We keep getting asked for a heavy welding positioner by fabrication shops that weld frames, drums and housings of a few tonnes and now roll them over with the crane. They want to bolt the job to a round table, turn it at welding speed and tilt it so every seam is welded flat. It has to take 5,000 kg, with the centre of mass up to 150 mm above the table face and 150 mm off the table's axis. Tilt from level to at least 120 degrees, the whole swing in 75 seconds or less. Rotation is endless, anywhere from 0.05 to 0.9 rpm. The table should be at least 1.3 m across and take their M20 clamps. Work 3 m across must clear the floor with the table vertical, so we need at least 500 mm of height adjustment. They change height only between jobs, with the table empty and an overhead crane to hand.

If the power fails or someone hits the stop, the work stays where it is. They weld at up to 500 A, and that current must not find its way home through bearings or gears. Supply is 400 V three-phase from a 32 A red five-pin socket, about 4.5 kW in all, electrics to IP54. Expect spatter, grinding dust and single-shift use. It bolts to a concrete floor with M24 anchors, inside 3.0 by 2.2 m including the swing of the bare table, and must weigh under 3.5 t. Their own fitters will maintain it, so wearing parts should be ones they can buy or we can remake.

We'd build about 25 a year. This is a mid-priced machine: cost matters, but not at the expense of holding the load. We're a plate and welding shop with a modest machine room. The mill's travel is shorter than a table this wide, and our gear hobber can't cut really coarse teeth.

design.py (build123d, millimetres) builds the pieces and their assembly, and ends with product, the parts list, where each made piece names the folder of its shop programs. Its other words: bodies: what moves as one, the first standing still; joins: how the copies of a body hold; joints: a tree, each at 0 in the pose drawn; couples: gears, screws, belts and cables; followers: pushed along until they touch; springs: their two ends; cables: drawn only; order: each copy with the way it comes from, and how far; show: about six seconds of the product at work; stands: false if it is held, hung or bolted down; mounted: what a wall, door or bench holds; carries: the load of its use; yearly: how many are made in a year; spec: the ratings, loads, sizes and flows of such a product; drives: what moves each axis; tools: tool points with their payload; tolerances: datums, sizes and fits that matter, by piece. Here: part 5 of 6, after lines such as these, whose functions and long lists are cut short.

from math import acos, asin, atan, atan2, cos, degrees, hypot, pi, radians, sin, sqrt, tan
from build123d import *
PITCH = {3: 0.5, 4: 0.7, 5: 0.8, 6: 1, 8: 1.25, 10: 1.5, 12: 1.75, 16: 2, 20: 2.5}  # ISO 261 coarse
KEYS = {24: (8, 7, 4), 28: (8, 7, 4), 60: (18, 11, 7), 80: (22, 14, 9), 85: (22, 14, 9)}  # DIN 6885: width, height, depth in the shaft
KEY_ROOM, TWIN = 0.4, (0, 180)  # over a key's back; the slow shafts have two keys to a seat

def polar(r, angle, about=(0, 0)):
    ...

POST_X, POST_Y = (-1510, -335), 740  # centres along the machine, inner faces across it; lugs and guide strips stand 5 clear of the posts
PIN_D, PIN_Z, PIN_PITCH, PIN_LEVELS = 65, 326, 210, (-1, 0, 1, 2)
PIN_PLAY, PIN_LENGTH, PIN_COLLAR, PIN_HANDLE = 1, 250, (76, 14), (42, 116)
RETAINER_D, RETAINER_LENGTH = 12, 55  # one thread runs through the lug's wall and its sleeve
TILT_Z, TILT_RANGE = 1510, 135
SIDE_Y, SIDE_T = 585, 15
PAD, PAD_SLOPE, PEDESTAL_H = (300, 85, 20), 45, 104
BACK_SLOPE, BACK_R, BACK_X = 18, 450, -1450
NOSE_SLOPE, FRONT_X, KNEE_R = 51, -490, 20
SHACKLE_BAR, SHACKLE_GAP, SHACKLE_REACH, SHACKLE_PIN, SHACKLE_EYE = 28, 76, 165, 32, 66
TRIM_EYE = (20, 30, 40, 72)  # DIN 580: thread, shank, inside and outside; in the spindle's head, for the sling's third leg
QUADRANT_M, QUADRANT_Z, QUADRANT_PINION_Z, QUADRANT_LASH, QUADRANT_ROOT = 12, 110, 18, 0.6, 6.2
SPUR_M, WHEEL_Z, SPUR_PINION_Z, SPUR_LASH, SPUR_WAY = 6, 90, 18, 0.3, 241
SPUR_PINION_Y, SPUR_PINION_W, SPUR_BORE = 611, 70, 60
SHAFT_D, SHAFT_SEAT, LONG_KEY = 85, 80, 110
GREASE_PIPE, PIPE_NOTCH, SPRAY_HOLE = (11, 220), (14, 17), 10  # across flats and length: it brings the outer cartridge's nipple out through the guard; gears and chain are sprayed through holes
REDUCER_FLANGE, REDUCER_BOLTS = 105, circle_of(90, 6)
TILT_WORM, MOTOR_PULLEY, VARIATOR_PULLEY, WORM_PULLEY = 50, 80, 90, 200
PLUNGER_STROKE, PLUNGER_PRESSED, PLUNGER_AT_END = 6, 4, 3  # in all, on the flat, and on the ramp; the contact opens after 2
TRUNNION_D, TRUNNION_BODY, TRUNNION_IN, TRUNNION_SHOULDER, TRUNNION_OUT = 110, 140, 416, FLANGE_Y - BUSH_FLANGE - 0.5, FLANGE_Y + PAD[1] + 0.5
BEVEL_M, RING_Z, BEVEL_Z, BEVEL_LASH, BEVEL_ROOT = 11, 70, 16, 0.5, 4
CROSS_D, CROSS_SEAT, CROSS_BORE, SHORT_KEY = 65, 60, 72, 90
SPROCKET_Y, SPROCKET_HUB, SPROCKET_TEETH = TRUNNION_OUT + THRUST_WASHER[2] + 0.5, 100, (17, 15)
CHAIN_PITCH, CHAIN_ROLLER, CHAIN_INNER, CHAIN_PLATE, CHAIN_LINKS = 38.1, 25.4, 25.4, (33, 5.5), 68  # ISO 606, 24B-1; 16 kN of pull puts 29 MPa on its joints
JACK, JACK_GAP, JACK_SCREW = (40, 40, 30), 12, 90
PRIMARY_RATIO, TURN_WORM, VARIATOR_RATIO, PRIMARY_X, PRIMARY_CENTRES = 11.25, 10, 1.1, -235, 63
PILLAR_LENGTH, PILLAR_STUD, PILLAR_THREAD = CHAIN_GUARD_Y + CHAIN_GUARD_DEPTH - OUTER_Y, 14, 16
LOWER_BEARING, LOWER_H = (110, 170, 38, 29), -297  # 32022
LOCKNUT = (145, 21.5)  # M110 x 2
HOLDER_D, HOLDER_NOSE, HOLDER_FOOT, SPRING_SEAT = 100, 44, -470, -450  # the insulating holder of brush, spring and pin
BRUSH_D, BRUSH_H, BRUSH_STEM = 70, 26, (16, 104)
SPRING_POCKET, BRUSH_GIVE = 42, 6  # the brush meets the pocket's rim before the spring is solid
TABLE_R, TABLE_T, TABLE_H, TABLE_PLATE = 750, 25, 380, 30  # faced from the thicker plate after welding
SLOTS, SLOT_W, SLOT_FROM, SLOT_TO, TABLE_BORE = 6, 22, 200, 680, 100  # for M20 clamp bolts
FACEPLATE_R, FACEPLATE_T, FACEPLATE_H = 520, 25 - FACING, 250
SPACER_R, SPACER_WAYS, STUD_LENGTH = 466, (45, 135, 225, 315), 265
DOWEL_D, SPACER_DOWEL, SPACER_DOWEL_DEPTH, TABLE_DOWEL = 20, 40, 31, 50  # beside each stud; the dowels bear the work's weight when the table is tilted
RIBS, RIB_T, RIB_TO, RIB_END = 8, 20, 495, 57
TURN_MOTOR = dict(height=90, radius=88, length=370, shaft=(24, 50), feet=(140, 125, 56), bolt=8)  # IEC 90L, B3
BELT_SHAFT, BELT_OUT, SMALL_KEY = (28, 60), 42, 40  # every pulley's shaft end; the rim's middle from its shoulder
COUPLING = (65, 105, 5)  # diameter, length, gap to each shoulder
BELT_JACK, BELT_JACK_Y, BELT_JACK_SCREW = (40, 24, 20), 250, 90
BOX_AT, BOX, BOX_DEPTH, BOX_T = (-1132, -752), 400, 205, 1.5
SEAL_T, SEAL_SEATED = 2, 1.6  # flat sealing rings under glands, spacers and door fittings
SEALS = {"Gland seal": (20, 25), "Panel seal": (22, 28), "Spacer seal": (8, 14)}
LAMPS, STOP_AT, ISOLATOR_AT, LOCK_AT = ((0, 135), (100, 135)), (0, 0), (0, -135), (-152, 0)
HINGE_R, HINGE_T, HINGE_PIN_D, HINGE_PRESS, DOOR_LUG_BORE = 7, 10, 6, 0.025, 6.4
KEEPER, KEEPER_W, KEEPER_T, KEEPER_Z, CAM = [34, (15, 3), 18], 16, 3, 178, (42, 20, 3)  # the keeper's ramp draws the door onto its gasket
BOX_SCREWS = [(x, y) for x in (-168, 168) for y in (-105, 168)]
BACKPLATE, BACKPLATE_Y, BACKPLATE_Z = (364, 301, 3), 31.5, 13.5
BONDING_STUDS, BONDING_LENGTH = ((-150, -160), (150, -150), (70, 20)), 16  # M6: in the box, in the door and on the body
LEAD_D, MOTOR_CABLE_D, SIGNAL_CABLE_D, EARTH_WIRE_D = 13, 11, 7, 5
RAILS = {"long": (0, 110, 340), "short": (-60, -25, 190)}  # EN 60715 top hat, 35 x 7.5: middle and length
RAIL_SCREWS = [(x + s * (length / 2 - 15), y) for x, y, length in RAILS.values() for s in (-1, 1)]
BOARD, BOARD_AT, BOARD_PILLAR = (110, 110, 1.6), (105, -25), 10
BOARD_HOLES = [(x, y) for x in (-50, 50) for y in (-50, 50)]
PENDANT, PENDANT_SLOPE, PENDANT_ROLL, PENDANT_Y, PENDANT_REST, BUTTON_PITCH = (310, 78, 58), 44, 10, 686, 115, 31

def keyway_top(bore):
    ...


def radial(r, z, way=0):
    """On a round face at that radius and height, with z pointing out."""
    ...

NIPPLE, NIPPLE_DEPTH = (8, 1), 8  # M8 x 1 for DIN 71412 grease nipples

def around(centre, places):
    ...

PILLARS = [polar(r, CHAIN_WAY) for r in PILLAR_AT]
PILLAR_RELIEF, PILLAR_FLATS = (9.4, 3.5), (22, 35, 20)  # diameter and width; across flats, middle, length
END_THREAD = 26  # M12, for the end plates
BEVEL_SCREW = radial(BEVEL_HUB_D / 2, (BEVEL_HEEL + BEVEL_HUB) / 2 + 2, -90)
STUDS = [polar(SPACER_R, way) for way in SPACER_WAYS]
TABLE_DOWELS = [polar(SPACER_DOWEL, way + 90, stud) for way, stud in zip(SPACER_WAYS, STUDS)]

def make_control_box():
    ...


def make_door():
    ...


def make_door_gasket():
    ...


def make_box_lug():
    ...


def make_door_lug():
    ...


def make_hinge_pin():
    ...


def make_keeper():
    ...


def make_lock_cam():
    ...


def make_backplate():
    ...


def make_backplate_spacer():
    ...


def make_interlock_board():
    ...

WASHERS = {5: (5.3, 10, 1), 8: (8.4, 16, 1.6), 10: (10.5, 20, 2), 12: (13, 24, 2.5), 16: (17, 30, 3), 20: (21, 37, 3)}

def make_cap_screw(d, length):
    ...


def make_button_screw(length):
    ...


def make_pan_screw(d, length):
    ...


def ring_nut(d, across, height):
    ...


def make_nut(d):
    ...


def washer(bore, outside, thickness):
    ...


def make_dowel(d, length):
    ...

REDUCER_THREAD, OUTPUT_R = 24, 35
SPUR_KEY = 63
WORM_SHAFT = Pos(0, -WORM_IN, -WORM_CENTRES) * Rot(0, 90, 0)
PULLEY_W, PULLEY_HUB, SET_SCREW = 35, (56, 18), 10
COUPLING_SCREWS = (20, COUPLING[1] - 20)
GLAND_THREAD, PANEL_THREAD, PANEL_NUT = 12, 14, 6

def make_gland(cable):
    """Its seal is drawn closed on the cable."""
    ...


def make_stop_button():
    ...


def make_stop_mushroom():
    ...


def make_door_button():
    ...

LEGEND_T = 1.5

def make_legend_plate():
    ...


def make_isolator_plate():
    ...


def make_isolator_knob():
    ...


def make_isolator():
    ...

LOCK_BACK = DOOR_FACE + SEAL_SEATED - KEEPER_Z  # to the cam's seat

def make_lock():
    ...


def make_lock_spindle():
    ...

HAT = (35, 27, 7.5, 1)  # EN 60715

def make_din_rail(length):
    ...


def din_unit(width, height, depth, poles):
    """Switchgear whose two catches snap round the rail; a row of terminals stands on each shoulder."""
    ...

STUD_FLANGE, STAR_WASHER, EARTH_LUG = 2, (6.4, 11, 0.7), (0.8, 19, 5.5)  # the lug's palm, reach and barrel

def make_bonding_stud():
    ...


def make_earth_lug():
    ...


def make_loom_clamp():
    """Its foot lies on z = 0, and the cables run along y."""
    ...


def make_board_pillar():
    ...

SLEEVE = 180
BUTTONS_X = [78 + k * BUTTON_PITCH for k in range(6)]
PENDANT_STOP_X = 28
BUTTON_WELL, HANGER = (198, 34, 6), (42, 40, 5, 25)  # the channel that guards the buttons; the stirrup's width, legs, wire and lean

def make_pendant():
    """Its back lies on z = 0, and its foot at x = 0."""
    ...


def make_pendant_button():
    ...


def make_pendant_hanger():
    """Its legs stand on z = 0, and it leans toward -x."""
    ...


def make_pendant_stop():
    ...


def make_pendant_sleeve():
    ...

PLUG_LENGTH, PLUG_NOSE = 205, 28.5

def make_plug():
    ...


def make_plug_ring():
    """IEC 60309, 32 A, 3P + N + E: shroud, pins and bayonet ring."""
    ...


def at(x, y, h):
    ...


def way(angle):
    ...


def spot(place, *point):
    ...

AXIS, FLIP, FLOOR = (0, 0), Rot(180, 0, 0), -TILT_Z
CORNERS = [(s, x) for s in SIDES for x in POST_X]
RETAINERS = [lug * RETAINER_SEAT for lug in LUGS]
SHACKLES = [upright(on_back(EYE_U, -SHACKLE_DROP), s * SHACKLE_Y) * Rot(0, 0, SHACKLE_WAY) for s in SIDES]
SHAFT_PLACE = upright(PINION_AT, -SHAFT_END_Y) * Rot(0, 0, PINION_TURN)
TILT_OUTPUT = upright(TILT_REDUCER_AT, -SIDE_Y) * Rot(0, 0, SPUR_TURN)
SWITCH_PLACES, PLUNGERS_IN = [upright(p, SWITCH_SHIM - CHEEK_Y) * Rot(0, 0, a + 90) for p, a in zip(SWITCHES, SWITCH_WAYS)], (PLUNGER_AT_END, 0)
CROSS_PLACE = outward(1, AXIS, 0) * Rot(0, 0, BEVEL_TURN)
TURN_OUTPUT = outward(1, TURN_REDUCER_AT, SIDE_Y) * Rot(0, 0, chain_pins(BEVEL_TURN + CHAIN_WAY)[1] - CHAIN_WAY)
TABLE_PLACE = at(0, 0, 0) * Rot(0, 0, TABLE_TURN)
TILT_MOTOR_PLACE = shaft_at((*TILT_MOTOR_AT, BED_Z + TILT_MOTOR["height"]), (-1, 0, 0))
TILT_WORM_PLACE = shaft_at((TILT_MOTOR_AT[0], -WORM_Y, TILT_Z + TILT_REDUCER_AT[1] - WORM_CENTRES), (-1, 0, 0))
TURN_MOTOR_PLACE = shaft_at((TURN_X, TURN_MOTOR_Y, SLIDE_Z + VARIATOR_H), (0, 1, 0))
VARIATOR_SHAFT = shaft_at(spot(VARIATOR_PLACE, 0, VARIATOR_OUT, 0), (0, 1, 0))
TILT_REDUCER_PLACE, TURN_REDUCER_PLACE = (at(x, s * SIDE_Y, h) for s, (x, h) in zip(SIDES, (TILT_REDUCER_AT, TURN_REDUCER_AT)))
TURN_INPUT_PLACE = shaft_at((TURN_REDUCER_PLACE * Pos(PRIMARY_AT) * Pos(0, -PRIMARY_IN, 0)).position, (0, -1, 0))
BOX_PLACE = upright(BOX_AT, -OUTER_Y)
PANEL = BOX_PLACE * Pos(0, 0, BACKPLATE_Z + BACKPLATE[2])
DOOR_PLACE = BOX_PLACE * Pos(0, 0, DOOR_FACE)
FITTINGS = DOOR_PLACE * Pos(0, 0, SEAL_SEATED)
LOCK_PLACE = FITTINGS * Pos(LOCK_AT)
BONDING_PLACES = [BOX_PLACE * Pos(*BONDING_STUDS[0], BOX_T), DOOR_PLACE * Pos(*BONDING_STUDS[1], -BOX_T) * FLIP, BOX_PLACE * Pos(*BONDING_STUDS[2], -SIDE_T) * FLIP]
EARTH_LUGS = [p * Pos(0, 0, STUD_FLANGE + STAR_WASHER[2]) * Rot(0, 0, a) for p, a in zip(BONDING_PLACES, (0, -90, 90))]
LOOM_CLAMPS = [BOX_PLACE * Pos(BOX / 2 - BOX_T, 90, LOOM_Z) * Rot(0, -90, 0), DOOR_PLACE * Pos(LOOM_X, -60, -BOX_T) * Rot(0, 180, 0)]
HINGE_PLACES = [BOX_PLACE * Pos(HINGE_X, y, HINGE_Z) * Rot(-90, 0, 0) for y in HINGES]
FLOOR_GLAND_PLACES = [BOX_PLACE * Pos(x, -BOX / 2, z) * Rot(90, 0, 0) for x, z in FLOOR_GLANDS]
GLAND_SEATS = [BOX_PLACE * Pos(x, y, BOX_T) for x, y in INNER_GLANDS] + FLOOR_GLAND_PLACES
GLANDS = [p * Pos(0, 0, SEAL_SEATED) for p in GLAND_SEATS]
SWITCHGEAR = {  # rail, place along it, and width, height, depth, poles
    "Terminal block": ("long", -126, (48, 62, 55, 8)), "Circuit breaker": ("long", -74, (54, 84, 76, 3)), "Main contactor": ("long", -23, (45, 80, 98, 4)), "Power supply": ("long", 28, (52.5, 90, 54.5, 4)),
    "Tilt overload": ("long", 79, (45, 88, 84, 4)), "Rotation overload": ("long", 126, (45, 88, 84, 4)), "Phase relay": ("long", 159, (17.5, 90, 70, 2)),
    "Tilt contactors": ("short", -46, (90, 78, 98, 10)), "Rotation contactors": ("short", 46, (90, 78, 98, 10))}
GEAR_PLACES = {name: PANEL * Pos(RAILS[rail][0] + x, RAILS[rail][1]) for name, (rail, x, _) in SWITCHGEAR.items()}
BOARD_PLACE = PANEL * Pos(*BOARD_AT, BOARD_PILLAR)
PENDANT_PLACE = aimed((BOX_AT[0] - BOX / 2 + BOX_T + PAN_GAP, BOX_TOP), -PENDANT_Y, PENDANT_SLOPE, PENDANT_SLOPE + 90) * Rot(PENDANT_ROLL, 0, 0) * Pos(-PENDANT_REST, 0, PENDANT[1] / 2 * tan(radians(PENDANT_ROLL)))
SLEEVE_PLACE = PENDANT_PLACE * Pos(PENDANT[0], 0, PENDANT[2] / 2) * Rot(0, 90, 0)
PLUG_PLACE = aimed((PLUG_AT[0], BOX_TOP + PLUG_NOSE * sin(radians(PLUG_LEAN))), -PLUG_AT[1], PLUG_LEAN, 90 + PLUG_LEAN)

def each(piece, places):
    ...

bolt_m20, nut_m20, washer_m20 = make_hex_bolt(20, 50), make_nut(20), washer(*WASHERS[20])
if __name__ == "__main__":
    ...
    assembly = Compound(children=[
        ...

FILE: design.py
        *each(nut_m20, [TABLE_PLACE * Pos(x, y, FACEPLATE_H - FACEPLATE_T - WASHERS[20][2]) * FLIP for x, y in STUDS]),  # Stud nut
        *each(make_dowel(DOWEL_D, TABLE_DOWEL), [TABLE_PLACE * Pos(x, y, FACEPLATE_H - FACEPLATE_T) for x, y in TABLE_DOWELS]),  # Table dowel

        BOX_PLACE * make_control_box(),  # Control box-1
        *each(make_box_lug(), [p * Pos(0, 0, -HINGE_T) for p in HINGE_PLACES]),  # Box lug
        BOX_PLACE * Pos(BOX_T + (KEEPER_W - BOX) / 2, LOCK_AT[1] + CAM[1], KEEPER_Z) * Rot(0, 0, -90) * make_keeper(),  # Keeper-1
        *each(make_gland(MOTOR_CABLE_D), GLANDS[:2]),  # Motor gland
        *each(make_gland(SIGNAL_CABLE_D), GLANDS[2:8]),  # Signal gland
        *each(make_gland(LEAD_D), GLANDS[8:]),  # Lead gland
        *each(washer(*SEALS["Gland seal"], SEAL_T), GLAND_SEATS),  # Gland seal
        *each(ring_nut(20, 26, PANEL_NUT), [p * FLIP * Pos(0, 0, BOX_T) for p in FLOOR_GLAND_PLACES]),  # Gland nut
        *each(washer(*SEALS["Spacer seal"], SEAL_T), [BOX_PLACE * Pos(x, y, BOX_T) for x, y in BOX_SCREWS]),  # Spacer seal
        *each(make_backplate_spacer(), [BOX_PLACE * Pos(x, y, BACKPLATE_Z) * FLIP for x, y in BOX_SCREWS]),  # Backplate spacer
        BOX_PLACE * Pos(0, 0, BACKPLATE_Z) * make_backplate(),  # Backplate-1
        *each(make_button_screw(30), [PANEL * Pos(p) for p in BOX_SCREWS]),  # Box screw
        PANEL * Pos(RAILS["long"][:2]) * make_din_rail(RAILS["long"][2]),  # Long DIN rail-1
        PANEL * Pos(RAILS["short"][:2]) * make_din_rail(RAILS["short"][2]),  # Short DIN rail-1
        *each(make_pan_screw(4, 6), [PANEL * Pos(x, y, HAT[3]) for x, y in RAIL_SCREWS]),  # Thread-locked rail screw
        GEAR_PLACES["Terminal block"] * din_unit(*SWITCHGEAR["Terminal block"][2]),  # Terminal block-1
        GEAR_PLACES["Circuit breaker"] * din_unit(*SWITCHGEAR["Circuit breaker"][2]),  # Circuit breaker-1
        GEAR_PLACES["Main contactor"] * din_unit(*SWITCHGEAR["Main contactor"][2]),  # Main contactor-1
        GEAR_PLACES["Power supply"] * din_unit(*SWITCHGEAR["Power supply"][2]),  # Power supply-1
        GEAR_PLACES["Tilt overload"] * din_unit(*SWITCHGEAR["Tilt overload"][2]),  # Tilt overload-1
        GEAR_PLACES["Rotation overload"] * din_unit(*SWITCHGEAR["Rotation overload"][2]),  # Rotation overload-1
        GEAR_PLACES["Phase relay"] * din_unit(*SWITCHGEAR["Phase relay"][2]),  # Phase relay-1
        *each(din_unit(*SWITCHGEAR["Tilt contactors"][2]), [GEAR_PLACES["Tilt contactors"], GEAR_PLACES["Rotation contactors"]]),  # Reversing contactors
        *each(make_board_pillar(), [PANEL * Pos(p) for p in around(BOARD_AT, BOARD_HOLES)]),  # Board pillar
        BOARD_PLACE * make_interlock_board(),  # Interlock board-1
        *each(make_pan_screw(3, 6), [BOARD_PLACE * Pos(x, y, BOARD[2]) for x, y in BOARD_HOLES]),  # Board screw
        DOOR_PLACE * FLIP * make_door(),  # Door-1
        *each(make_bonding_stud(), BONDING_PLACES),  # Bonding stud
        *each(washer(*STAR_WASHER), [p * Pos(0, 0, STUD_FLANGE) for p in BONDING_PLACES]),  # Serrated lock washer
        *each(make_earth_lug(), EARTH_LUGS),  # Earth lug
        *each(make_nut(6), [p * Pos(0, 0, EARTH_LUG[0]) for p in EARTH_LUGS]),  # Bonding nut
        *each(make_loom_clamp(), LOOM_CLAMPS),  # Loom clamp
        *each(make_door_lug(), HINGE_PLACES),  # Door lug
        *each(make_hinge_pin(), [p * Pos(0, 0, HINGE_T) for p in HINGE_PLACES]),  # Hinge pin
        DOOR_PLACE * FLIP * Pos(0, 0, BOX_T) * make_door_gasket(),  # Door gasket-1
        *each(washer(*SEALS["Panel seal"], SEAL_T), [DOOR_PLACE * Pos(p) for p in (*LAMPS, STOP_AT, ISOLATOR_AT, LOCK_AT)]),  # Panel seal
        FITTINGS * Pos(STOP_AT) * make_stop_button(),  # Stop button-1
        FITTINGS * Pos(STOP_AT) * make_stop_mushroom(),  # Stop mushroom-1
        *each(make_legend_plate(), [FITTINGS * Pos(p) for p in LAMPS]),  # Legend plate
        FITTINGS * Pos(*LAMPS[0], LEGEND_T) * make_door_button(),  # Supply lamp-1
        FITTINGS * Pos(*LAMPS[1], LEGEND_T) * make_door_button(),  # Reset button-1
        *each(ring_nut(22, 27, PANEL_NUT), [DOOR_PLACE * Pos(x, y, -BOX_T) * FLIP for x, y in (*LAMPS, STOP_AT, LOCK_AT)]),  # Panel nut
        FITTINGS * Pos(ISOLATOR_AT) * make_isolator_plate(),  # Isolator plate-1
        FITTINGS * Pos(ISOLATOR_AT) * make_isolator_knob(),  # Isolator knob-1
        DOOR_PLACE * Pos(*ISOLATOR_AT, -BOX_T) * make_isolator(),  # Isolator-1
        LOCK_PLACE * make_lock(),  # Lock-1
        LOCK_PLACE * make_lock_spindle(),  # Lock spindle-1
        LOCK_PLACE * Pos(0, 0, -LOCK_BACK - CAM[2]) * Rot(0, 0, 90) * make_lock_cam(),  # Lock cam-1
        LOCK_PLACE * Pos(0, 0, -LOCK_BACK - CAM[2]) * FLIP * washer(*WASHERS[5]),  # Cam washer-1
        LOCK_PLACE * Pos(0, 0, -LOCK_BACK - CAM[2] - WASHERS[5][2]) * FLIP * make_cap_screw(5, 10),  # Cam screw-1
        PENDANT_PLACE * make_pendant(),  # Pendant-1
        SLEEVE_PLACE * make_pendant_sleeve(),  # Pendant sleeve-1
        *each(make_pendant_button(), [PENDANT_PLACE * Pos(x, 0, PENDANT[2] - BUTTON_WELL[2]) for x in BUTTONS_X]),  # Pendant button
        SLEEVE_PLACE * Pos(-PENDANT[2] / 4, 0) * make_pendant_hanger(),  # Pendant hanger-1
        PENDANT_PLACE * Pos(PENDANT_STOP_X, 0, PENDANT[2]) * make_pendant_stop(),  # Pendant stop-1
        PLUG_PLACE * make_plug(),  # Plug-1
        PLUG_PLACE * make_plug_ring(),  # Plug ring-1
    ])


# ---- The product

BLUE, GREY, BARE, ZINC, BLACK = "#5b7280 paint", "#d9dad3 paint", "#6e6a66 steel", "zinc steel", "black plastic"
S235, S355, C45, CRMO, BRONZE, LAMINATE = "mild steel S235", "structural steel S355", "steel C45", "alloy steel 42CrMo4", "phosphor bronze", "phenolic laminate"
UP, DOWN, FRONT, REAR, LEFT, RIGHT = [0, 0, 1], [0, 0, -1], [1, 0, 0], [-1, 0, 0], [0, 1, 0], [0, -1, 0]


def made(material, finish, *names):
    return {name: {"folder": name.lower().replace(" ", "_"), "material": material, "finish": finish} for name in names}


def bought(name, finish, material, grams, *threads):
    return {"bought": name, "finish": finish, "material": material, "grams": grams, **({"threads": list(threads)} if threads else {})}


def thread(male, d, pitch, start, end, place=Pos()):
    """Along the z axis of that place."""
    return {"male": male, "d": d, "pitch": pitch, "from": spot(place, 0, 0, start), "to": spot(place, 0, 0, end)}


def all_of(name, count, first=1):
    return [f"{name}-{k}" for k in range(first, count + 1)]


def one(*names):
    return [f"{name}-1" for name in names]


def heading(place, axis=(0, 0, 1)):
    return [round(v, 5) for v in (place * Pos(axis)).position - place.position]


TILT_GEARBOX = "worm gearbox, 125 mm centres, 50:1, 1,500 N m, with a spring brake of 32 N m on its worm"
TURN_GEARBOX = "bevel-helical and worm gearbox, 125 mm centres, 112.5:1, 2,000 N m, with a spring brake of 16 N m on its input"
VARIATOR = "hydrostatic variable-speed gearbox 1.5 kW, 46 to 1,290 rpm, with 24 V remote control"
TILT_MOTOR_NAME = "brake motor 400 V 2.2 kW 1,420 rpm, IEC 100L B3, spring brake 32 N m"
TURN_MOTOR_NAME = "brake motor 400 V 1.5 kW 1,420 rpm, IEC 90L B3, spring brake 16 N m"
PENDANT_NAME, PLUG_NAME = "pendant station IP65, 24 V: two hold-to-run buttons, two start buttons, a halt button, a speed rocker and a stop", "plug IEC 60309 400 V 32 A 3P+N+E IP67"
STOP_NAME, ISOLATOR_NAME = "emergency stop 22 mm, IP65, latching, 2 NC contacts, 24 V", "door-mounted isolator switch 400 V 25 A, 3 poles, IP65"
LOCK_NAME, SWITCH_NAME, SHACKLE_NAME = "quarter-turn cabinet lock 22 mm, IP65, with an O-ring seal on its spindle", "roller plunger limit switch 24 V 3 A, 1 NC, IP67, on a slotted flange", "screw-pin shackle, 8.5 t"
DRIVE_PAINT, RED, YELLOW = "#47606e paint", "#c8281e plastic", "#e6b422 plastic"
REDUCER_TAPS = lambda side: [thread(False, 12, PITCH[12], 0, REDUCER_THREAD, Pos(x, 0, z) * Rot(90 * side, 0, 0)) for x, z in REDUCER_BOLTS]
OUTPUT_TAP = lambda end: thread(False, 12, PITCH[12], end - 1, end - 1 - END_THREAD)
PULLEY_TAP = thread(False, 8, PITCH[8], 0, keyway_top(BELT_SHAFT[0]) - PULLEY_HUB[0] / 2, radial(PULLEY_HUB[0] / 2, BELT_OUT - PULLEY_W / 2 - PULLEY_HUB[1] / 2))
SHACKLE_THREAD = (SHACKLE_PIN, 3.5, -SHACKLE_GAP / 2 - SHACKLE_BAR, -SHACKLE_GAP / 2)
PANEL_SCREW = thread(True, 22, 1.5, 0, -PANEL_THREAD)

PIECES = {
    **made(S355, BLUE, "Post", "Pin lug", "Lug cap", "Guide strip", "Lifting eye", "Pad", "Pedestal", "Right side plate", "Left side plate", "Rail", "Front plate", "Bed tie", "Upper tie", "Cheek", "Quadrant web", "Inner web", "End wall", "Saddle", "Trough", "Deck", "Doubler",
           "Back flange", "Nose flange", "Front flange", "Knee flange", "Spindle housing", "Right trunnion", "Left trunnion", "Carrier", "Faceplate", "Faceplate rib", "Faceplate hub",
           "Side beam", "Right toe", "Left toe", "Floor ring", "Diaphragm", "End stop", "Jack block", "Rail plate", "Sill", "Lug sleeve", "Lug lip", "Guide liner"),
    **made(S235, BLUE, "Toe plate", "Gusset", "Foot plate", "Anchor tab", "Front tie", "Tie stub", "Stub plate", "Cap plate", "Rear tie",
           "Cover bearer", "Bed", "Slide plate", "Motor packer", "Belt jack block", "Spatter shield", "Rear cover", "Cover hook", "Gear guard band", "Gear guard face", "Boss ring", "Boss lid", "Guard tab",
           "Chain guard band", "Chain guard face", "Chain guard back", "Ring guard floor", "Ring guard band", "Ring guard lip", "Quadrant strip", "Striker", "Table spacer", "Table skirt", "Table rib", "Trunnion cap", "Cable eye", "Cable post"),
    **made(S355, "#6b5648 steel", "Table"),
    **made(S355, BARE, "Wheel hub"),
    **made(C45, BLUE, "Quadrant rim"),
    **made(C45, BARE, "Spur wheel", "Ring gear", "Cartridge", "Earth cap", "Large end plate", "Small end plate", "Seal ring", "Pedestal key"),
    **made(C45, ZINC, "Height pin", "Guard pillar"),
    **made(CRMO, BARE, "Quadrant pinion", "Spur pinion", "Bevel pinion", "Pinion shaft", "Cross shaft", "Spindle"),
    **made(BRONZE, "bronze", "Trunnion bush", "Shaft bush", "Thrust washer"),
    **made("steel DC01", GREY, "Control box", "Door"),
    **made("steel DC01", BARE, "Spindle shim", "Cartridge shim", "Switch shim"),
    **made("steel DC01", ZINC, "Pedestal shim"),
    **made(S355, "blackened steel", "Nut strip"),
    **made(LAMINATE, "#6a4526 plastic", "Stud bush", "Brush holder"),
    **made("steel DC01", "black paint", "Dial pocket"),
    **made(S235, GREY, "Box lug", "Door lug", "Keeper"),
    **made(S235, ZINC, "Backplate", "Lock cam"),
    **made("free-cutting steel 11SMnPb30", ZINC, "Backplate spacer", "Hinge pin"),
    **made("aluminium 5052-H32", "aluminium", "Nameplate"),
    **made("foam", "black rubber", "Door gasket"),
    **made("spring steel", "steel", "Brush spring"),
    **made("FR4", "green", "Interlock board"),

    **{name: {"bought": size} for name, size in {
        "Tie bolt": "ISO4017 M20x55", "Tie nut": "ISO4032 M20", "Cover screw": "ISO7380 M8x12", "Guard screw": "ISO7380 M8x16", "Box screw": "ISO7380 M8x30", "Earth stud": "ISO4017 M16x70", "Earth washer": "ISO7089 M16",
        "Earth nut": "ISO4032 M16", "Brush nut": "ISO4035 M16", "Reducer bolt": "ISO4017 M12x40", "Reducer washer": "ISO7089 M12", "Jack screw": f"ISO4017 M16x{JACK_SCREW}", "Jack nut": "ISO4035 M16",
        "Hub set screw": "ISO4026 M8x10", "Pinion set screw": "ISO4026 M10x20",  # both kinds go in with thread locker
        "Housing screw": "ISO4762 M10x60", "Table dowel": f"ISO2338 20x{TABLE_DOWEL}", "Retaining screw": f"ISO4017 M{RETAINER_D}x{RETAINER_LENGTH}", "Shield screw": "ISO7380 M8x12", "Ring guard screw": "ISO7380 M8x12", "Brush pin": "ISO2338 8x45",
        "Foot bolt": "ISO4017 M10x40", "Foot washer": "ISO7089 M10", "Foot nut": "ISO7040 M10", "Packer bolt": "ISO4017 M8x25", "Packer washer": "ISO7089 M8",
        "Slide bolt": "ISO4017 M10x30", "Slide washer": "ISO7089 M10", "Belt jack screw": f"ISO4017 M10x{BELT_JACK_SCREW}", "Belt jack nut": "ISO4035 M10", "Switch washer": "ISO7089 M5",
        "Cartridge screw": "ISO4762 M10x20", "Thread-locked end screw": "ISO10642 M12x30", "Switch screw": "ISO4762 M5x20", "Pedestal bolt": "ISO4017 M20x80", "Pedestal washer": "ISO7089 M20", "Key screw": "ISO4762 M8x16",
        "Earth cap screw": "ISO4762 M8x25", "Ring bolt": "ISO4017 M16x80", "Ring dowel": "ISO2338 16x50", "Spindle screw": "ISO4762 M20x55",
        "Table stud": f"ROD M20x{STUD_LENGTH}", "Stud washer": "ISO7089 M20", "Stud nut": "ISO4032 M20", "Thread-locked rail screw": "ISO7045 M4x6", "Board screw": "ISO7045 M3x6", "Cam washer": "ISO7089 M5", "Cam screw": "ISO4762 M5x10",
        "Bonding nut": "ISO4032 M6"}.items()},
    "Pedestal nut": {"bought": "ISO4032 M20", "finish": "blackened steel"},
    "Shackle bow": bought(SHACKLE_NAME, "#9a8f72 steel", "steel", 2600, thread(False, *SHACKLE_THREAD)), "Shackle pin": bought(SHACKLE_NAME, "#c9a53a paint", "steel", 1100, thread(True, *SHACKLE_THREAD)),
    "Trim eye": bought("lifting eye bolt DIN 580 M20, 1.2 t", ZINC, "steel", 450, thread(True, TRIM_EYE[0], PITCH[TRIM_EYE[0]], 0, -TRIM_EYE[1])),
    "Cable lug": bought("crimp cable lug 120 mm2 M16", "copper", "copper", 110),
    "Tilt reducer": bought(TILT_GEARBOX, DRIVE_PAINT, "cast iron", 58000, *REDUCER_TAPS(-1)),
    "Tilt worm": bought(TILT_GEARBOX, "steel", "steel", 4200),
    "Tilt output shaft": bought(TILT_GEARBOX, "steel", "steel", 18000, OUTPUT_TAP(SPUR_PINION_Y - SIDE_Y + SPUR_PINION_W)),
    "Rotation reducer": bought(TURN_GEARBOX, DRIVE_PAINT, "cast iron", 64000, *REDUCER_TAPS(1)),
    "Rotation input shaft": bought(TURN_GEARBOX, "steel", "steel", 1600), "Rotation worm shaft": bought(TURN_GEARBOX, "steel", "steel", 4600),
    "Rotation output shaft": bought(TURN_GEARBOX, "steel", "steel", 20000, OUTPUT_TAP(SPROCKET_Y - SIDE_Y + SPROCKET_HUB)),
    "Tilt motor": bought(TILT_MOTOR_NAME, DRIVE_PAINT, "aluminium", 23000), "Tilt motor rotor": bought(TILT_MOTOR_NAME, "steel", "steel", 9000),
    "Rotation motor": bought(TURN_MOTOR_NAME, DRIVE_PAINT, "aluminium", 16000), "Rotation motor rotor": bought(TURN_MOTOR_NAME, "steel", "steel", 6500),
    "Variator": bought(VARIATOR, DRIVE_PAINT, "cast iron", 26000), "Variator pump": bought(VARIATOR, "steel", "steel", 6000), "Variator output": bought(VARIATOR, "steel", "steel", 6000),
    "Variator dial": bought(VARIATOR, BLACK, "plastic", 150),
    "Coupling": bought("jaw coupling, size 28, keyed 24 mm bores", "blackened steel", "steel", 1800,
                       *[thread(False, 8, PITCH[8], -5, keyway_top(TURN_MOTOR["shaft"][0]) - COUPLING[0] / 2, radial(COUPLING[0] / 2, z)) for z in COUPLING_SCREWS]),
    "Motor pulley": bought("V-belt pulley SPA 80, two grooves, keyed 28 mm bore", "blackened steel", "cast iron", 1100, PULLEY_TAP),
    "Worm pulley": bought("V-belt pulley SPA 200, two grooves, keyed 28 mm bore", "blackened steel", "cast iron", 4900, PULLEY_TAP),
    "Variator pulley": bought("V-belt pulley SPA 90, two grooves, keyed 28 mm bore", "blackened steel", "cast iron", 1400, PULLEY_TAP),
    "Tilt belt": bought("cogged wedge belt XPA 1032", "black rubber", "rubber", 120), "Rotation belt": bought("cogged wedge belt XPA 907", "black rubber", "rubber", 110),
    **{name: bought(f"parallel key DIN 6885 A {KEYS[seat][0]} x {KEYS[seat][1]} x {length}", "steel", "steel", round(KEYS[seat][0] * KEYS[seat][1] * length * 0.0075))
       for name, seat, length in (("Small key", BELT_SHAFT[0], SMALL_KEY), ("Long key", SHAFT_D, LONG_KEY), ("Spur key", SPUR_BORE, SPUR_KEY), ("Short key", CROSS_SEAT, SHORT_KEY))},
    **{name: bought(f"sprocket 24B-1, {teeth} teeth, hardened, 60 mm bore with two keyways", "blackened steel", "steel", grams) for name, teeth, grams in zip(("Large sprocket", "Small sprocket"), SPROCKET_TEETH, (9700, 8300))},
    "Chain": bought(f"roller chain ISO 606 24B-1, {CHAIN_LINKS} links", "blackened steel", "steel", 18000),
    "Needle bearing": bought("needle roller bearing NK 65/35", "steel", "steel", 310),
    "Upper bearing cup": bought("taper roller bearing 32026 X", "steel", "steel", 1600), "Upper bearing cone": bought("taper roller bearing 32026 X", "steel", "steel", 3400),
    "Lower bearing cup": bought("taper roller bearing 32022 X", "steel", "steel", 1000), "Lower bearing cone": bought("taper roller bearing 32022 X", "steel", "steel", 2100),
    "Upper seal": bought("lip seal DIN 3760 160 x 200 x 12", "black rubber", "rubber NBR", 190), "Lower seal": bought("lip seal DIN 3760 90 x 110 x 12", "black rubber", "rubber NBR", 60),
    "Spindle locknut": bought("bearing locknut KMFE 22, M110 x 2, with locking screw", "blackened steel", "steel", 1050, thread(False, LOWER_BEARING[0], 2, 0, LOCKNUT[1])),
    "Earth brush": bought("copper-graphite earthing brush 600 A with M16 stem", "copper", "copper", 950, thread(True, 16, PITCH[16], -BRUSH_H - BRUSH_STEM[1], -BRUSH_H - BRUSH_STEM[1] + 42)),
    "Grease nipple": bought("grease nipple DIN 71412 A M8 x 1", ZINC, "steel", 5, thread(True, *NIPPLE, 0, -6)),
    "Grease pipe": bought(f"grease nipple extension M8 x 1, {GREASE_PIPE[1]} long", ZINC, "steel", 160, thread(True, *NIPPLE, 0, -6), thread(False, *NIPPLE, GREASE_PIPE[1], GREASE_PIPE[1] - NIPPLE_DEPTH)),
    "Limit switch": bought(SWITCH_NAME, BLACK, "zinc", 180), "Switch plunger": bought(SWITCH_NAME, "steel", "steel", 20),
    **{name: bought(f"cable gland M20 x 1.5 IP68, for {cables} mm", "grey plastic", "PA6", 12, thread(True, 20, 1.5, 0, -GLAND_THREAD))
       for name, cables in (("Motor gland", "7 to 13"), ("Lead gland", "10 to 14"), ("Signal gland", "5 to 9"))},
    "Gland nut": bought("gland locknut M20 x 1.5", "grey plastic", "PA6", 3, thread(False, 20, 1.5, 0, PANEL_NUT)),
    **{name: bought(f"flat sealing ring {bore} x {outside} x {SEAL_T}", "black rubber", "rubber NBR", 0.5) for name, (bore, outside) in SEALS.items()},
    "Panel nut": bought("panel locknut M22 x 1.5", BLACK, "PA6", 3, thread(False, 22, 1.5, 0, PANEL_NUT)),
    "Long DIN rail": bought(f"top-hat rail EN 60715 35 x 7.5 x {RAILS['long'][2]}", ZINC, "steel", 115), "Short DIN rail": bought(f"top-hat rail EN 60715 35 x 7.5 x {RAILS['short'][2]}", ZINC, "steel", 65),
    "Terminal block": bought("terminal block 400 V 32 A, 8 ways with earth terminals", "grey plastic", "PA6", 140),
    "Circuit breaker": bought("circuit breaker 400 V 16 A curve D, 3 poles", "white plastic", "PA6", 350),
    "Main contactor": bought("contactor 400 V 25 A AC-3, 24 V DC coil 4 W", "grey plastic", "PA6", 530),
    "Power supply": bought("power supply 230 V to 24 V DC 2.5 A 60 W, fused", "grey plastic", "PC", 330),
    "Tilt overload": bought("motor overload switch 400 V, 4 to 6.3 A, with 1 NO auxiliary contact", "white plastic", "PA6", 300), "Rotation overload": bought("motor overload switch 400 V, 2.5 to 4 A, with 1 NO auxiliary contact", "white plastic", "PA6", 300),
    "Phase relay": bought("phase sequence and phase loss relay 400 V, 1 contact 5 A", "grey plastic", "PA6", 80),
    "Reversing contactors": bought("interlocked reversing contactor pair 400 V 12 A AC-3, each with 4 poles and 1 NO auxiliary contact, 24 V DC coils 4 W", "grey plastic", "PA6", 1060),
    "Bonding stud": bought("flanged earthing weld stud M6 x 16", "steel", "mild steel", 5, thread(True, 6, PITCH[6], BONDING_LENGTH, STUD_FLANGE)),
    "Serrated lock washer": bought("serrated lock washer DIN 6798 A 6.4", ZINC, "steel", 0.4), "Earth lug": bought("crimp ring terminal 6 mm2 M6, for the earth wire", "copper", "copper", 1.5),
    "Loom clamp": bought("self-adhesive cable clamp 32 x 10", "white plastic", "PA6", 5), "Grommet": bought("open cable grommet 22 x 32 x 4", "black rubber", "rubber NBR", 6),
    "Board pillar": bought("hexagon pillar M3 x 10, male and female", "brass", "brass", 2, thread(True, 3, PITCH[3], 0, -5), thread(False, 3, PITCH[3], BOARD_PILLAR, BOARD_PILLAR - 6.5)),
    "Stop button": bought(STOP_NAME, YELLOW, "PA6", 70, PANEL_SCREW), "Stop mushroom": bought(STOP_NAME, RED, "PA6", 15),
    "Supply lamp": bought("LED pilot lamp 22 mm, IP65, 24 V 0.5 W", "#c9ccc8 plastic", "PA6", 30, PANEL_SCREW), "Reset button": bought("push button 22 mm, IP65, 24 V, 1 NO contact", "#c9ccc8 plastic", "PA6", 45, PANEL_SCREW),
    "Legend plate": bought("legend plate for 22 mm fittings", BLACK, "ABS", 2),
    "Isolator plate": bought(ISOLATOR_NAME, YELLOW, "PA6", 40, PANEL_SCREW), "Isolator knob": bought(ISOLATOR_NAME, RED, "PA6", 25),
    "Isolator": bought(ISOLATOR_NAME, "grey plastic", "PA6", 160, thread(False, 22, 1.5, 0, -PANEL_THREAD - 1)),
    "Lock": bought(LOCK_NAME, BLACK, "PA6", 25, PANEL_SCREW), "Lock spindle": bought(LOCK_NAME, ZINC, "zinc", 25, thread(False, 5, PITCH[5], -LOCK_BACK - CAM[2] + 0.2, 8 - LOCK_BACK)),
    "Pendant": bought(PENDANT_NAME, YELLOW, "PP", 750), "Pendant sleeve": bought(PENDANT_NAME, "black rubber", "rubber", 70),
    "Pendant button": bought(PENDANT_NAME, BLACK, "PA6", 12), "Pendant stop": bought(PENDANT_NAME, "#3c3f44 plastic", "PA6", 15), "Pendant hanger": bought(PENDANT_NAME, ZINC, "steel", 22),
    "Plug": bought(PLUG_NAME, RED, "PA6", 190), "Plug ring": bought(PLUG_NAME, "#a9adb0 plastic", "PA6", 170),
}
PIECES["Guard pillar"]["threads"] = [thread(True, 12, PITCH[12], -PILLAR_RELIEF[1], -PILLAR_STUD)]
PIECES["Table"]["threads"] = [thread(False, 20, PITCH[20], 0, TABLE_T, Pos(p)) for p in STUDS]
PIECES["Jack block"]["threads"] = [thread(False, 16, PITCH[16], 0, JACK[2])]
PIECES["Belt jack block"]["threads"] = [thread(False, 10, PITCH[10], 0, BELT_JACK[2])]
PIECES["Left side plate"]["threads"] = [thread(False, 12, PITCH[12], 0, SIDE_T, Pos(p)) for p in PILLARS]

PINS, RETAINING_SCREWS = all_of("Height pin", 4), all_of("Retaining screw", 4)
LONG_RAIL_UNITS = one(*[name for name, (rail, *_) in SWITCHGEAR.items() if rail == "long"])
GEAR_GUARD_PARTS = [*one("Gear guard band", "Gear guard face", "Boss ring", "Boss lid"), *all_of("Guard tab", 3)]
BACKPLATE_PARTS = [*one("Backplate", "Long DIN rail", "Short DIN rail", "Interlock board"), *LONG_RAIL_UNITS,
                   *all_of("Reversing contactors", 2), *all_of("Thread-locked rail screw", 4), *all_of("Board pillar", 4), *all_of("Board screw", 4)]
PENDANT_PARTS = [*one("Pendant", "Pendant sleeve", "Pendant stop", "Pendant hanger"), *all_of("Pendant button", 6)]
END_SCREW, BONDING_SET = "Thread-locked end screw", ("Bonding stud", "Serrated lock washer", "Earth lug", "Bonding nut")

BODIES = {
    "cradle": all_of("Post", 4),
    **{f"pin {k}": [pin] for k, pin in enumerate(PINS, 1)}, **{f"retainer {k}": [screw] for k, screw in enumerate(RETAINING_SCREWS, 1)},
    "body": [*one("Right side plate", "Left side plate", "Nose flange", "Front flange", "Knee flange", "Front plate", "Sill", "Cover bearer", "Bed", "Cheek", "Rear cover", "Nameplate", "Earth stud", "Cable lug", "Tilt reducer",
                  "Rotation reducer", "Tilt motor", "Rotation motor", "Variator", "Variator dial", "Chain", "Chain guard band", "Chain guard face", "Control box", "Keeper", "Spatter shield", "Grease pipe",
                  *BONDING_SET, "Loom clamp", "Chain guard back", "Dial pocket", "Jack block", "Jack screw", "Jack nut", "Slide plate", "Belt jack block", "Belt jack screw", "Belt jack nut", "Cartridge shim"),
             *[f"{name}-3" for name in BONDING_SET], *all_of("Cable eye", 6, 4), "Cable post-1", *all_of("Grommet", 7, 4),
             *[copy for name, count in {
                 "Back flange": 2, "Pad": 2, "Rail": 2, "Rail plate": 2, "Pin lug": 4, "Lug sleeve": 4, "Lug cap": 4, "Lug lip": 4, "Guide strip": 4, "Guide liner": 8, "Cable eye": 2, "Grommet": 2, "Bed tie": 3, "Upper tie": 2, "Motor packer": 2,
                 "Lifting eye": 2, "Cover screw": 10, "Cover hook": 2, "Shield screw": 4, "Earth nut": 2, "Earth washer": 2, "Stud bush": 2, "Tilt belt": 2, "Rotation belt": 2, "Reducer bolt": 12, "Reducer washer": 12,
                 "Foot bolt": 4, "Foot washer": 4, "Foot nut": 4, "Slide bolt": 8, "Slide washer": 8, "Packer bolt": 4, "Packer washer": 4, "Cartridge": 2, "Shaft bush": 2, "Cartridge screw": 8, "Guard screw": 6,
                 "Limit switch": 2, "Switch shim": 2, "Switch washer": 4, "Switch screw": 4, "Pedestal shim": 2, "Pedestal": 2, "Trunnion bush": 2, "Pedestal bolt": 4, "Pedestal washer": 4, "Pedestal nut": 4, "Pedestal key": 2, "Key screw": 2, "Nut strip": 2,
                 "Grease nipple": 4, "Guard pillar": 3,
                 "Box lug": 2, "Hinge pin": 2, "Motor gland": 2, "Signal gland": 6, "Lead gland": 2, "Gland seal": 10, "Gland nut": 2, "Spacer seal": 4, "Backplate spacer": 4, "Box screw": 4}.items() for copy in all_of(name, count)],
             *GEAR_GUARD_PARTS, *BACKPLATE_PARTS],
    "crosshead": [*one("Trough", "Deck", "Doubler", "Floor ring", "End wall", "Quadrant web", "Inner web", "Quadrant rim", "Right trunnion", "Left trunnion", "Trunnion cap", "Spindle housing", "Upper bearing cup", "Lower bearing cup",
                       "Upper seal", "Lower seal", "Earth cap", "Brush holder", "Brush spring", "Brush pin", "Ring guard floor", "Ring guard band", "Ring guard lip"), "Cable eye-3", "Grommet-3", f"{END_SCREW}-6", *all_of("Grease nipple", 6, 5),
                  *[copy for name, count in {"Saddle": 2, "Diaphragm": 2, "Housing screw": 8, "Quadrant strip": 2, "Striker": 2, "End stop": 2, "Needle bearing": 2, "Thrust washer": 2, "Earth cap screw": 4, "Ring guard screw": 4}.items()
                    for copy in all_of(name, count)]],
    "brush": ["Earth brush-1", "Cable lug-2", *all_of("Brush nut", 2)],
    "table": [*one("Spindle", "Seal ring", "Trim eye", "Upper bearing cone", "Lower bearing cone", "Spindle shim", "Spindle locknut", "Ring gear", "Carrier", "Faceplate hub", "Faceplate", "Table", "Table skirt"),
              *[copy for name, count in {"Ring bolt": 8, "Ring dowel": 2, "Spindle screw": 8, "Faceplate rib": RIBS, "Table spacer": 4, "Table rib": SLOTS, "Table stud": 4, "Stud washer": 4, "Stud nut": 4, "Table dowel": 4}.items()
                for copy in all_of(name, count)]],
    "pinion shaft": [*one("Pinion shaft", "Quadrant pinion", "Spur wheel", "Wheel hub"), *all_of("Long key", 4), *all_of("Large end plate", 2), *all_of(END_SCREW, 2)],
    "tilt output": [*one("Tilt output shaft", "Spur pinion", "Small end plate"), *all_of("Spur key", 2), f"{END_SCREW}-3"],
    "tilt worm": [*one("Tilt worm", "Worm pulley"), "Small key-2", "Hub set screw-2"],
    "tilt rotor": one("Tilt motor rotor", "Motor pulley", "Small key", "Hub set screw"),
    "cross shaft": [*one("Cross shaft", "Bevel pinion", "Pinion set screw", "Large sprocket"), *all_of("Short key", 4), "Small end plate-2", f"{END_SCREW}-4"],
    "rotation output": [*one("Rotation output shaft", "Small sprocket"), *all_of("Short key", 6, 5), "Small end plate-3", f"{END_SCREW}-5"],
    "rotation worm": ["Rotation worm shaft-1"],
    "rotation input": ["Rotation input shaft-1", "Worm pulley-2", "Small key-4", "Hub set screw-4"],
    "variator output": ["Variator output-1", "Variator pulley-1", "Small key-3", "Hub set screw-3"],
    "rotation rotor": [*one("Rotation motor rotor", "Coupling", "Variator pump"), *all_of("Small key", 6, 5), *all_of("Hub set screw", 6, 5)],
    "door": [*one("Door", "Door gasket", "Stop button", "Stop mushroom", "Isolator plate", "Isolator knob", "Isolator", "Lock", "Supply lamp", "Reset button"),
             *[f"{name}-2" for name in (*BONDING_SET, "Loom clamp")], *all_of("Door lug", 2), *all_of("Legend plate", 2), *all_of("Panel seal", 5), *all_of("Panel nut", 4)],
    "lock": one("Lock spindle", "Lock cam", "Cam washer", "Cam screw"),
    "level plunger": ["Switch plunger-1"], "end plunger": ["Switch plunger-2"],
    "pendant": PENDANT_PARTS, "plug": one("Plug", "Plug ring"), "right shackle": one("Shackle bow", "Shackle pin"), "left shackle": ["Shackle bow-2", "Shackle pin-2"],
}


def joined(how, first, *others):
    return [[first, other, how] for other in others]


def paired(how, firsts, seconds):
    return [[a, b, how] for a, b in zip(firsts, seconds)]


SIDE_PLATES, TOES, TRUNNIONS = one("Right side plate", "Left side plate"), one("Right toe", "Left toe"), one("Right trunnion", "Left trunnion")
JOINS = [
    *[join for k, toe in enumerate(TOES) for join in (
        *joined("weld", f"Post-{2 * k + 1}", f"Side beam-{k + 1}", f"Gusset-{3 * k + 1}", f"Foot plate-{2 * k + 1}", f"Tie stub-{k + 1}"),
        *joined("weld", f"Post-{2 * k + 2}", f"Side beam-{k + 1}", toe, f"Gusset-{3 * k + 2}", f"Gusset-{3 * k + 3}", f"Foot plate-{2 * k + 2}"),
        *joined("weld", f"Side beam-{k + 1}", f"Gusset-{3 * k + 1}", f"Gusset-{3 * k + 2}"), *joined("weld", toe, f"Toe plate-{k + 1}", f"Gusset-{3 * k + 3}", "Front tie-1"),
        *joined("weld", f"Tie stub-{k + 1}", f"Stub plate-{k + 1}", f"Cap plate-{k + 1}"))],
    *joined("weld", "Rear tie-1", *all_of("Anchor tab", 2)),
    *[join for k, plate in enumerate(SIDE_PLATES, 1) for join in (
        *joined("weld", plate, f"Back flange-{k}", f"Pad-{k}", f"Rail-{k}", *all_of("Upper tie", 2)), *joined("weld", f"Back flange-{k}", f"Lifting eye-{k}", "Cover bearer-1"),
        *joined("weld", f"Rail-{k}", f"Pin lug-{2 * k - 1}", f"Pin lug-{2 * k}", *all_of("Bed tie", 3), *one("Front plate", "Bed", "Sill")), *joined("weld", f"Rail plate-{k}", f"Rail-{k}", f"Pin lug-{2 * k}"),
        *joined("press", f"Pedestal-{k}", f"Trunnion bush-{k}"))],
    *[join for name in ("Lug sleeve", "Lug cap", "Guide strip") for join in paired("weld", all_of("Pin lug", 4), all_of(name, 4))], *paired("weld", all_of("Lug cap", 4), all_of("Lug lip", 4)),
    *paired("weld", [*all_of("Pin lug", 4), *all_of("Guide strip", 4)], all_of("Guide liner", 8)),
    *paired("weld", ["Front plate-1", "Upper tie-2", "Trough-1"], all_of("Cable eye", 3)), *joined("weld", "Right side plate-1", *all_of("Cable eye", 6, 4)),
    *joined("weld", "Right side plate-1", "Nose flange-1", "Front flange-1", "Bonding stud-3"), *joined("weld", "Left side plate-1", "Jack block-1"),
    *joined("weld", "Knee flange-1", "Left side plate-1", "Front plate-1"), *joined("weld", "Front plate-1", *one("Front flange", "Sill", "Bed")),
    *joined("weld", "Bed-1", *all_of("Bed tie", 3), *one("Belt jack block", "Cable post")), *joined("weld", "Slide plate-1", *all_of("Motor packer", 2)),
    *joined("weld", "Cheek-1", *all_of("Upper tie", 2)), *joined("weld", "Cover bearer-1", "Upper tie-2"),
    *joined("glue", "Nameplate-1", "Rear cover-1"), *paired("press", all_of("Cartridge", 2), all_of("Shaft bush", 2)), *joined("weld", "Spur wheel-1", "Wheel hub-1"),
    *joined("weld", "Gear guard band-1", "Gear guard face-1", *all_of("Guard tab", 3)), *joined("weld", "Boss ring-1", "Gear guard face-1", "Boss lid-1"), *joined("weld", "Chain guard band-1", "Chain guard face-1"),
    *joined("weld", "Ring guard band-1", "Ring guard floor-1", "Ring guard lip-1"),
    *joined("weld", "Rear cover-1", "Dial pocket-1", *all_of("Cover hook", 2)),
    *joined("weld", "Trough-1", "Deck-1", "End wall-1", "Quadrant web-1", "Floor ring-1", *all_of("Saddle", 2), *all_of("Diaphragm", 2)),
    *joined("weld", "Deck-1", "Doubler-1", "End wall-1", "Quadrant web-1", *TRUNNIONS, *all_of("Saddle", 2), *all_of("Diaphragm", 2)),
    *joined("weld", "Quadrant web-1", "Quadrant rim-1", "Right trunnion-1", *all_of("Quadrant strip", 2)), *joined("weld", "Quadrant rim-1", *all_of("End stop", 2), *all_of("Striker", 2)),
    *joined("weld", "Inner web-1", "Quadrant rim-1", "Trough-1", *all_of("Quadrant strip", 2)), *paired("weld", all_of("Saddle", 2), TRUNNIONS), *joined("weld", "End wall-1", "Left trunnion-1"),
    *joined("press", "Left trunnion-1", *all_of("Needle bearing", 2)),
    *joined("press", "Spindle housing-1", "Upper bearing cup-1", "Lower bearing cup-1", "Upper seal-1"), *joined("press", "Earth cap-1", "Lower seal-1", "Brush holder-1"), *joined("press", "Brush holder-1", "Brush pin-1"),
    *joined("press", "Spindle-1", "Seal ring-1", "Upper bearing cone-1"),
    *joined("press", "Carrier-1", *all_of("Ring dowel", 2)), *paired("press", all_of("Table spacer", 4), all_of("Table dowel", 4)),
    *[join for plate in one("Carrier", "Faceplate") for join in joined("weld", plate, "Faceplate hub-1", *all_of("Faceplate rib", RIBS))], *joined("weld", "Table-1", "Table skirt-1", *all_of("Table rib", SLOTS), *all_of("Table spacer", 4)),
    *joined("weld", "Control box-1", "Keeper-1", "Bonding stud-1", *all_of("Box lug", 2)), *joined("weld", "Door-1", "Bonding stud-2", *all_of("Door lug", 2)), *joined("glue", "Door-1", "Door gasket-1"),
    *joined("snap", "Long DIN rail-1", *LONG_RAIL_UNITS), *joined("snap", "Short DIN rail-1", *all_of("Reversing contactors", 2)),
    *paired("press", all_of("Hinge pin", 2), all_of("Box lug", 2)), *paired("glue", one("Control box", "Door"), all_of("Loom clamp", 2)), *paired("snap", all_of("Grommet", 7), [*all_of("Cable eye", 6), "Cable post-1"]),
]


def hinge(name, on, moves, place, axis=None, **more):
    return {"name": name, "type": "hinge", "on": on, "moves": moves, "at": spot(place), "axis": axis or heading(place), **more}


# A crane holds the empty body level on three legs, each set to length: two from a spreader to the shackles, and one through the table's bore to the trim eye, which takes 400 kg.
PIN_OUT, BACKED_OFF, SCREWED_OUT = PIN_LENGTH + 10, 5 * 360, 33 * 360
PINS_OUT, RETAINERS_OUT = ({f"{name} {k}": out for k in range(1, 5)} for name, out in (("pin", PIN_OUT), ("retainer", BACKED_OFF)))
HEIGHTS = [min(PIN_LEVELS) * PIN_PITCH, max(PIN_LEVELS) * PIN_PITCH]
JOINTS = [
    {"name": "height", "type": "slide", "on": "cradle", "moves": "body", "at": [sum(POST_X) / 2, 0, PIN_Z], "axis": UP, "range": HEIGHTS, "after": RETAINERS_OUT | PINS_OUT, "lifts_off": True, "holds_by": ["Height pin-1", "Post-1"]},
    *[{"name": f"pin {k}", "type": "slide", "on": "body", "moves": f"pin {k}", "at": [x, s * POST_Y, PIN_Z], "axis": [0, s, 0], "range": [0, PIN_OUT], "comes_out": True, "after": {f"retainer {k}": BACKED_OFF}}
      for k, (s, x) in enumerate(CORNERS, 1)],
    *[{"name": name, "type": "screw", "on": "body", "moves": name, "at": spot(place), "axis": heading(place), "pitch": PITCH[RETAINER_D], "range": [0, SCREWED_OUT], "comes_out": True} for name, place in zip(RETAINERS_OUT, RETAINERS)],
    hinge("tilt", "body", "crosshead", at(0, 0, 0), LEFT, range=[0, TILT_RANGE]),
    hinge("rotation", "crosshead", "table", at(0, 0, 0), UP),
    {"name": "brush", "type": "slide", "on": "crosshead", "moves": "brush", "at": spot(at(0, 0, SPRING_SEAT)), "axis": UP, "range": [-BRUSH_GIVE, 0]},
    hinge("pinion shaft", "body", "pinion shaft", SHAFT_PLACE, LEFT), hinge("tilt output", "body", "tilt output", TILT_OUTPUT, LEFT),
    hinge("tilt worm", "body", "tilt worm", TILT_WORM_PLACE), hinge("tilt rotor", "body", "tilt rotor", TILT_MOTOR_PLACE),
    hinge("cross shaft", "crosshead", "cross shaft", at(0, TRUNNION_IN, 0), LEFT), hinge("rotation output", "body", "rotation output", TURN_OUTPUT, LEFT),
    hinge("rotation worm", "body", "rotation worm", TURN_REDUCER_PLACE * WORM_SHAFT), hinge("rotation input", "body", "rotation input", TURN_INPUT_PLACE, LEFT), hinge("variator output", "body", "variator output", VARIATOR_SHAFT), hinge("rotation rotor", "body", "rotation rotor", TURN_MOTOR_PLACE),
    hinge("door", "body", "door", HINGE_PLACES[0], UP, range=[0, 177]),
    hinge("lock", "door", "lock", LOCK_PLACE, range=[-90, 0]),
    *[{"name": name, "type": "ball", "on": "body", "moves": name, "at": spot(place, 0, 0, end), "axis": heading(place), "slack": True}  # each lies on the box, and only its lead ties it
      for name, place, end in (("pendant", SLEEVE_PLACE, SLEEVE), ("plug", PLUG_PLACE, PLUG_LENGTH))],
    *[hinge(name, "body", name, place, LEFT, slack=True) for name, place in zip(("right shackle", "left shackle"), SHACKLES)],
    *[{"name": name, "type": "slide", "on": "body", "moves": name, "at": spot(place), "axis": RIGHT, "range": [pressed - PLUNGER_STROKE, pressed]}
      for name, place, pressed in zip(("level plunger", "end plunger"), SWITCH_PLACES, PLUNGERS_IN)],
]
COUPLES = [
    {"follows": "pinion shaft", "drive": "tilt", "ratio": -QUADRANT_Z / QUADRANT_PINION_Z, "between": one("Quadrant pinion", "Quadrant rim")},
    {"follows": "tilt output", "drive": "pinion shaft", "ratio": -WHEEL_Z / SPUR_PINION_Z, "between": one("Spur pinion", "Spur wheel")},
    {"follows": "tilt worm", "drive": "tilt output", "ratio": TILT_WORM, "between": one("Tilt worm", "Tilt output shaft"), "unit": True},
    {"follows": "tilt rotor", "drive": "tilt worm", "between": one("Motor pulley", "Worm pulley"), "belt": "Tilt belt-1"},
    {"follows": "cross shaft", "drive": "rotation", "ratio": -RING_Z / BEVEL_Z, "between": one("Bevel pinion", "Ring gear")},
    {"follows": "rotation output", "drive": "cross shaft", "between": one("Small sprocket", "Large sprocket"), "belt": "Chain-1"},
    {"follows": "rotation worm", "drive": "rotation output", "ratio": TURN_WORM, "between": one("Rotation worm shaft", "Rotation output shaft"), "unit": True},
    {"follows": "rotation input", "drive": "rotation worm", "ratio": PRIMARY_RATIO, "between": one("Rotation input shaft", "Rotation worm shaft"), "unit": True},
    {"follows": "variator output", "drive": "rotation input", "between": ["Variator pulley-1", "Worm pulley-2"], "belt": "Rotation belt-1"},
    {"follows": "rotation rotor", "drive": "variator output", "ratio": VARIATOR_RATIO, "between": one("Variator pump", "Variator output"), "unit": True},
]


def put(copies, direction=UP, travel=300, *further):
    """further: more straight moves, after the first."""
    copies = [copies] if isinstance(copies, str) else copies
    if further:
        return {"put": copies, "path": [[v * travel for v in direction], *further]}
    return {"put": copies, "from": list(direction), "travel": travel}


def group(name, *steps):
    return {"group": name, "steps": list(steps)}


def twin_keys(name, first, shaft, travel=100, *further):
    return [put(f"{name}-{k}", heading(shaft, (*polar(1, angle), 0)), travel, *further) for k, angle in enumerate(TWIN, first)]


def in_turn(copies, places, travel=100):
    """Each along the z axis of its own place."""
    return [put(copy, heading(place), travel) for copy, place in zip(copies, places)]


SLANT, OFF_THE_BACK, OFF_THE_NOSE = list(way(PAD_SLOPE)), list(way(90 + BACK_SLOPE)), list(way(NOSE_SLOPE - 90))
ORDER = [
    put(all_of("Side beam", 2)), put(["Post-1", "Post-3"], REAR), put(["Post-2", "Post-4"], FRONT), put(TOES, FRONT), put(all_of("Toe plate", 2), SLANT), put(all_of("Gusset", 6), UP, 700),
    put(all_of("Foot plate", 2), RIGHT), put(all_of("Foot plate", 4, 3), LEFT), put("Front tie-1", UP, 900), put(all_of("Tie stub", 2), REAR), put(all_of("Stub plate", 2), REAR), put(all_of("Cap plate", 2), REAR),
    put("Rear tie-1", REAR), put(all_of("Anchor tab", 2), REAR), put(all_of("Tie bolt", 4), UP, 900), put(all_of("Tie nut", 4), DOWN, 40, [200, 0, 0], [0, 0, 800]),

    group("crosshead",
          put("Trough-1"), put("Floor ring-1"), put(all_of("Diaphragm", 2)), put("Deck-1"), put("Doubler-1"),
          *[step for k, (trunnion, side) in enumerate(zip(TRUNNIONS, (RIGHT, LEFT)), 1) for step in (  # each saddle is welded to its trunnion on the bench, and into the trough from its open end
              group(f"trunnion {k}", put(trunnion), put(f"Saddle-{k}", DOWN)), put(f"@trunnion {k}", side))],
          group("quadrant", put("Quadrant web-1"), put("Quadrant rim-1", LEFT), put(all_of("Quadrant strip", 2)), put("Inner web-1", LEFT), put([*all_of("Striker", 2), *all_of("End stop", 2)], LEFT)),
          put("@quadrant", RIGHT), put("End wall-1", LEFT), put("Cable eye-3", FRONT, 500),
          put("Grommet-3", RIGHT, 20, [0, 0, -500]), put("Spindle housing-1", UP, 500), put(all_of("Housing screw", 8)),
          put("Needle bearing-1", RIGHT, 70, [0, 0, 300]), put("Needle bearing-2", LEFT), put("Grease nipple-5"), put("Grease nipple-6", FRONT, 700),
          group("bevel pinion", put("Bevel pinion-1"), put("Pinion set screw-1", heading(CROSS_PLACE * BEVEL_SCREW), 100)),
          put("Cross shaft-1", LEFT, 500), put("Thrust washer-1", RIGHT, 110, [0, 0, 300]), *twin_keys("Short key", 1, CROSS_PLACE, 15, [0, 0, 250]), put("@bevel pinion", RIGHT, 100, [0, 0, 300]),
          put("Upper bearing cup-1"), put("Lower bearing cup-1", DOWN, 500), put("Upper bearing cone-1"), put("Upper seal-1"),
          group("spindle", put("Spindle-1"), put("Seal ring-1", DOWN, 600)), put("@spindle", UP, 600),
          put("Lower bearing cone-1", DOWN, 500), put("Spindle locknut-1", DOWN, 500),
          group("earth cap", put("Earth cap-1"), put("Brush holder-1", UP, 150), put("Brush pin-1", UP, 150), put("Brush spring-1", UP, 150), put("Earth brush-1", UP, 200), put("Lower seal-1")),
          put("@earth cap", DOWN, 500), put(all_of("Earth cap screw", 4), DOWN, 500), put("Brush nut-1", DOWN, 250), put("Cable lug-2", DOWN, 250), put("Brush nut-2", DOWN, 250),
          group("ring guard", put("Ring guard floor-1"), put("Ring guard band-1"), put("Ring guard lip-1")), put("@ring guard"), put(all_of("Ring guard screw", 4)),
          *[step for k, side in ((1, RIGHT), (2, LEFT)) for step in (
              group(f"pedestal {k}", put(f"Pedestal-{k}"), put(f"Trunnion bush-{k}", [-v for v in side], 150), put(f"Grease nipple-{k}", SLANT, 50)), put(f"@pedestal {k}", side))],
          put("Trunnion cap-1", RIGHT), put(f"{END_SCREW}-6", RIGHT)),

    group("body",
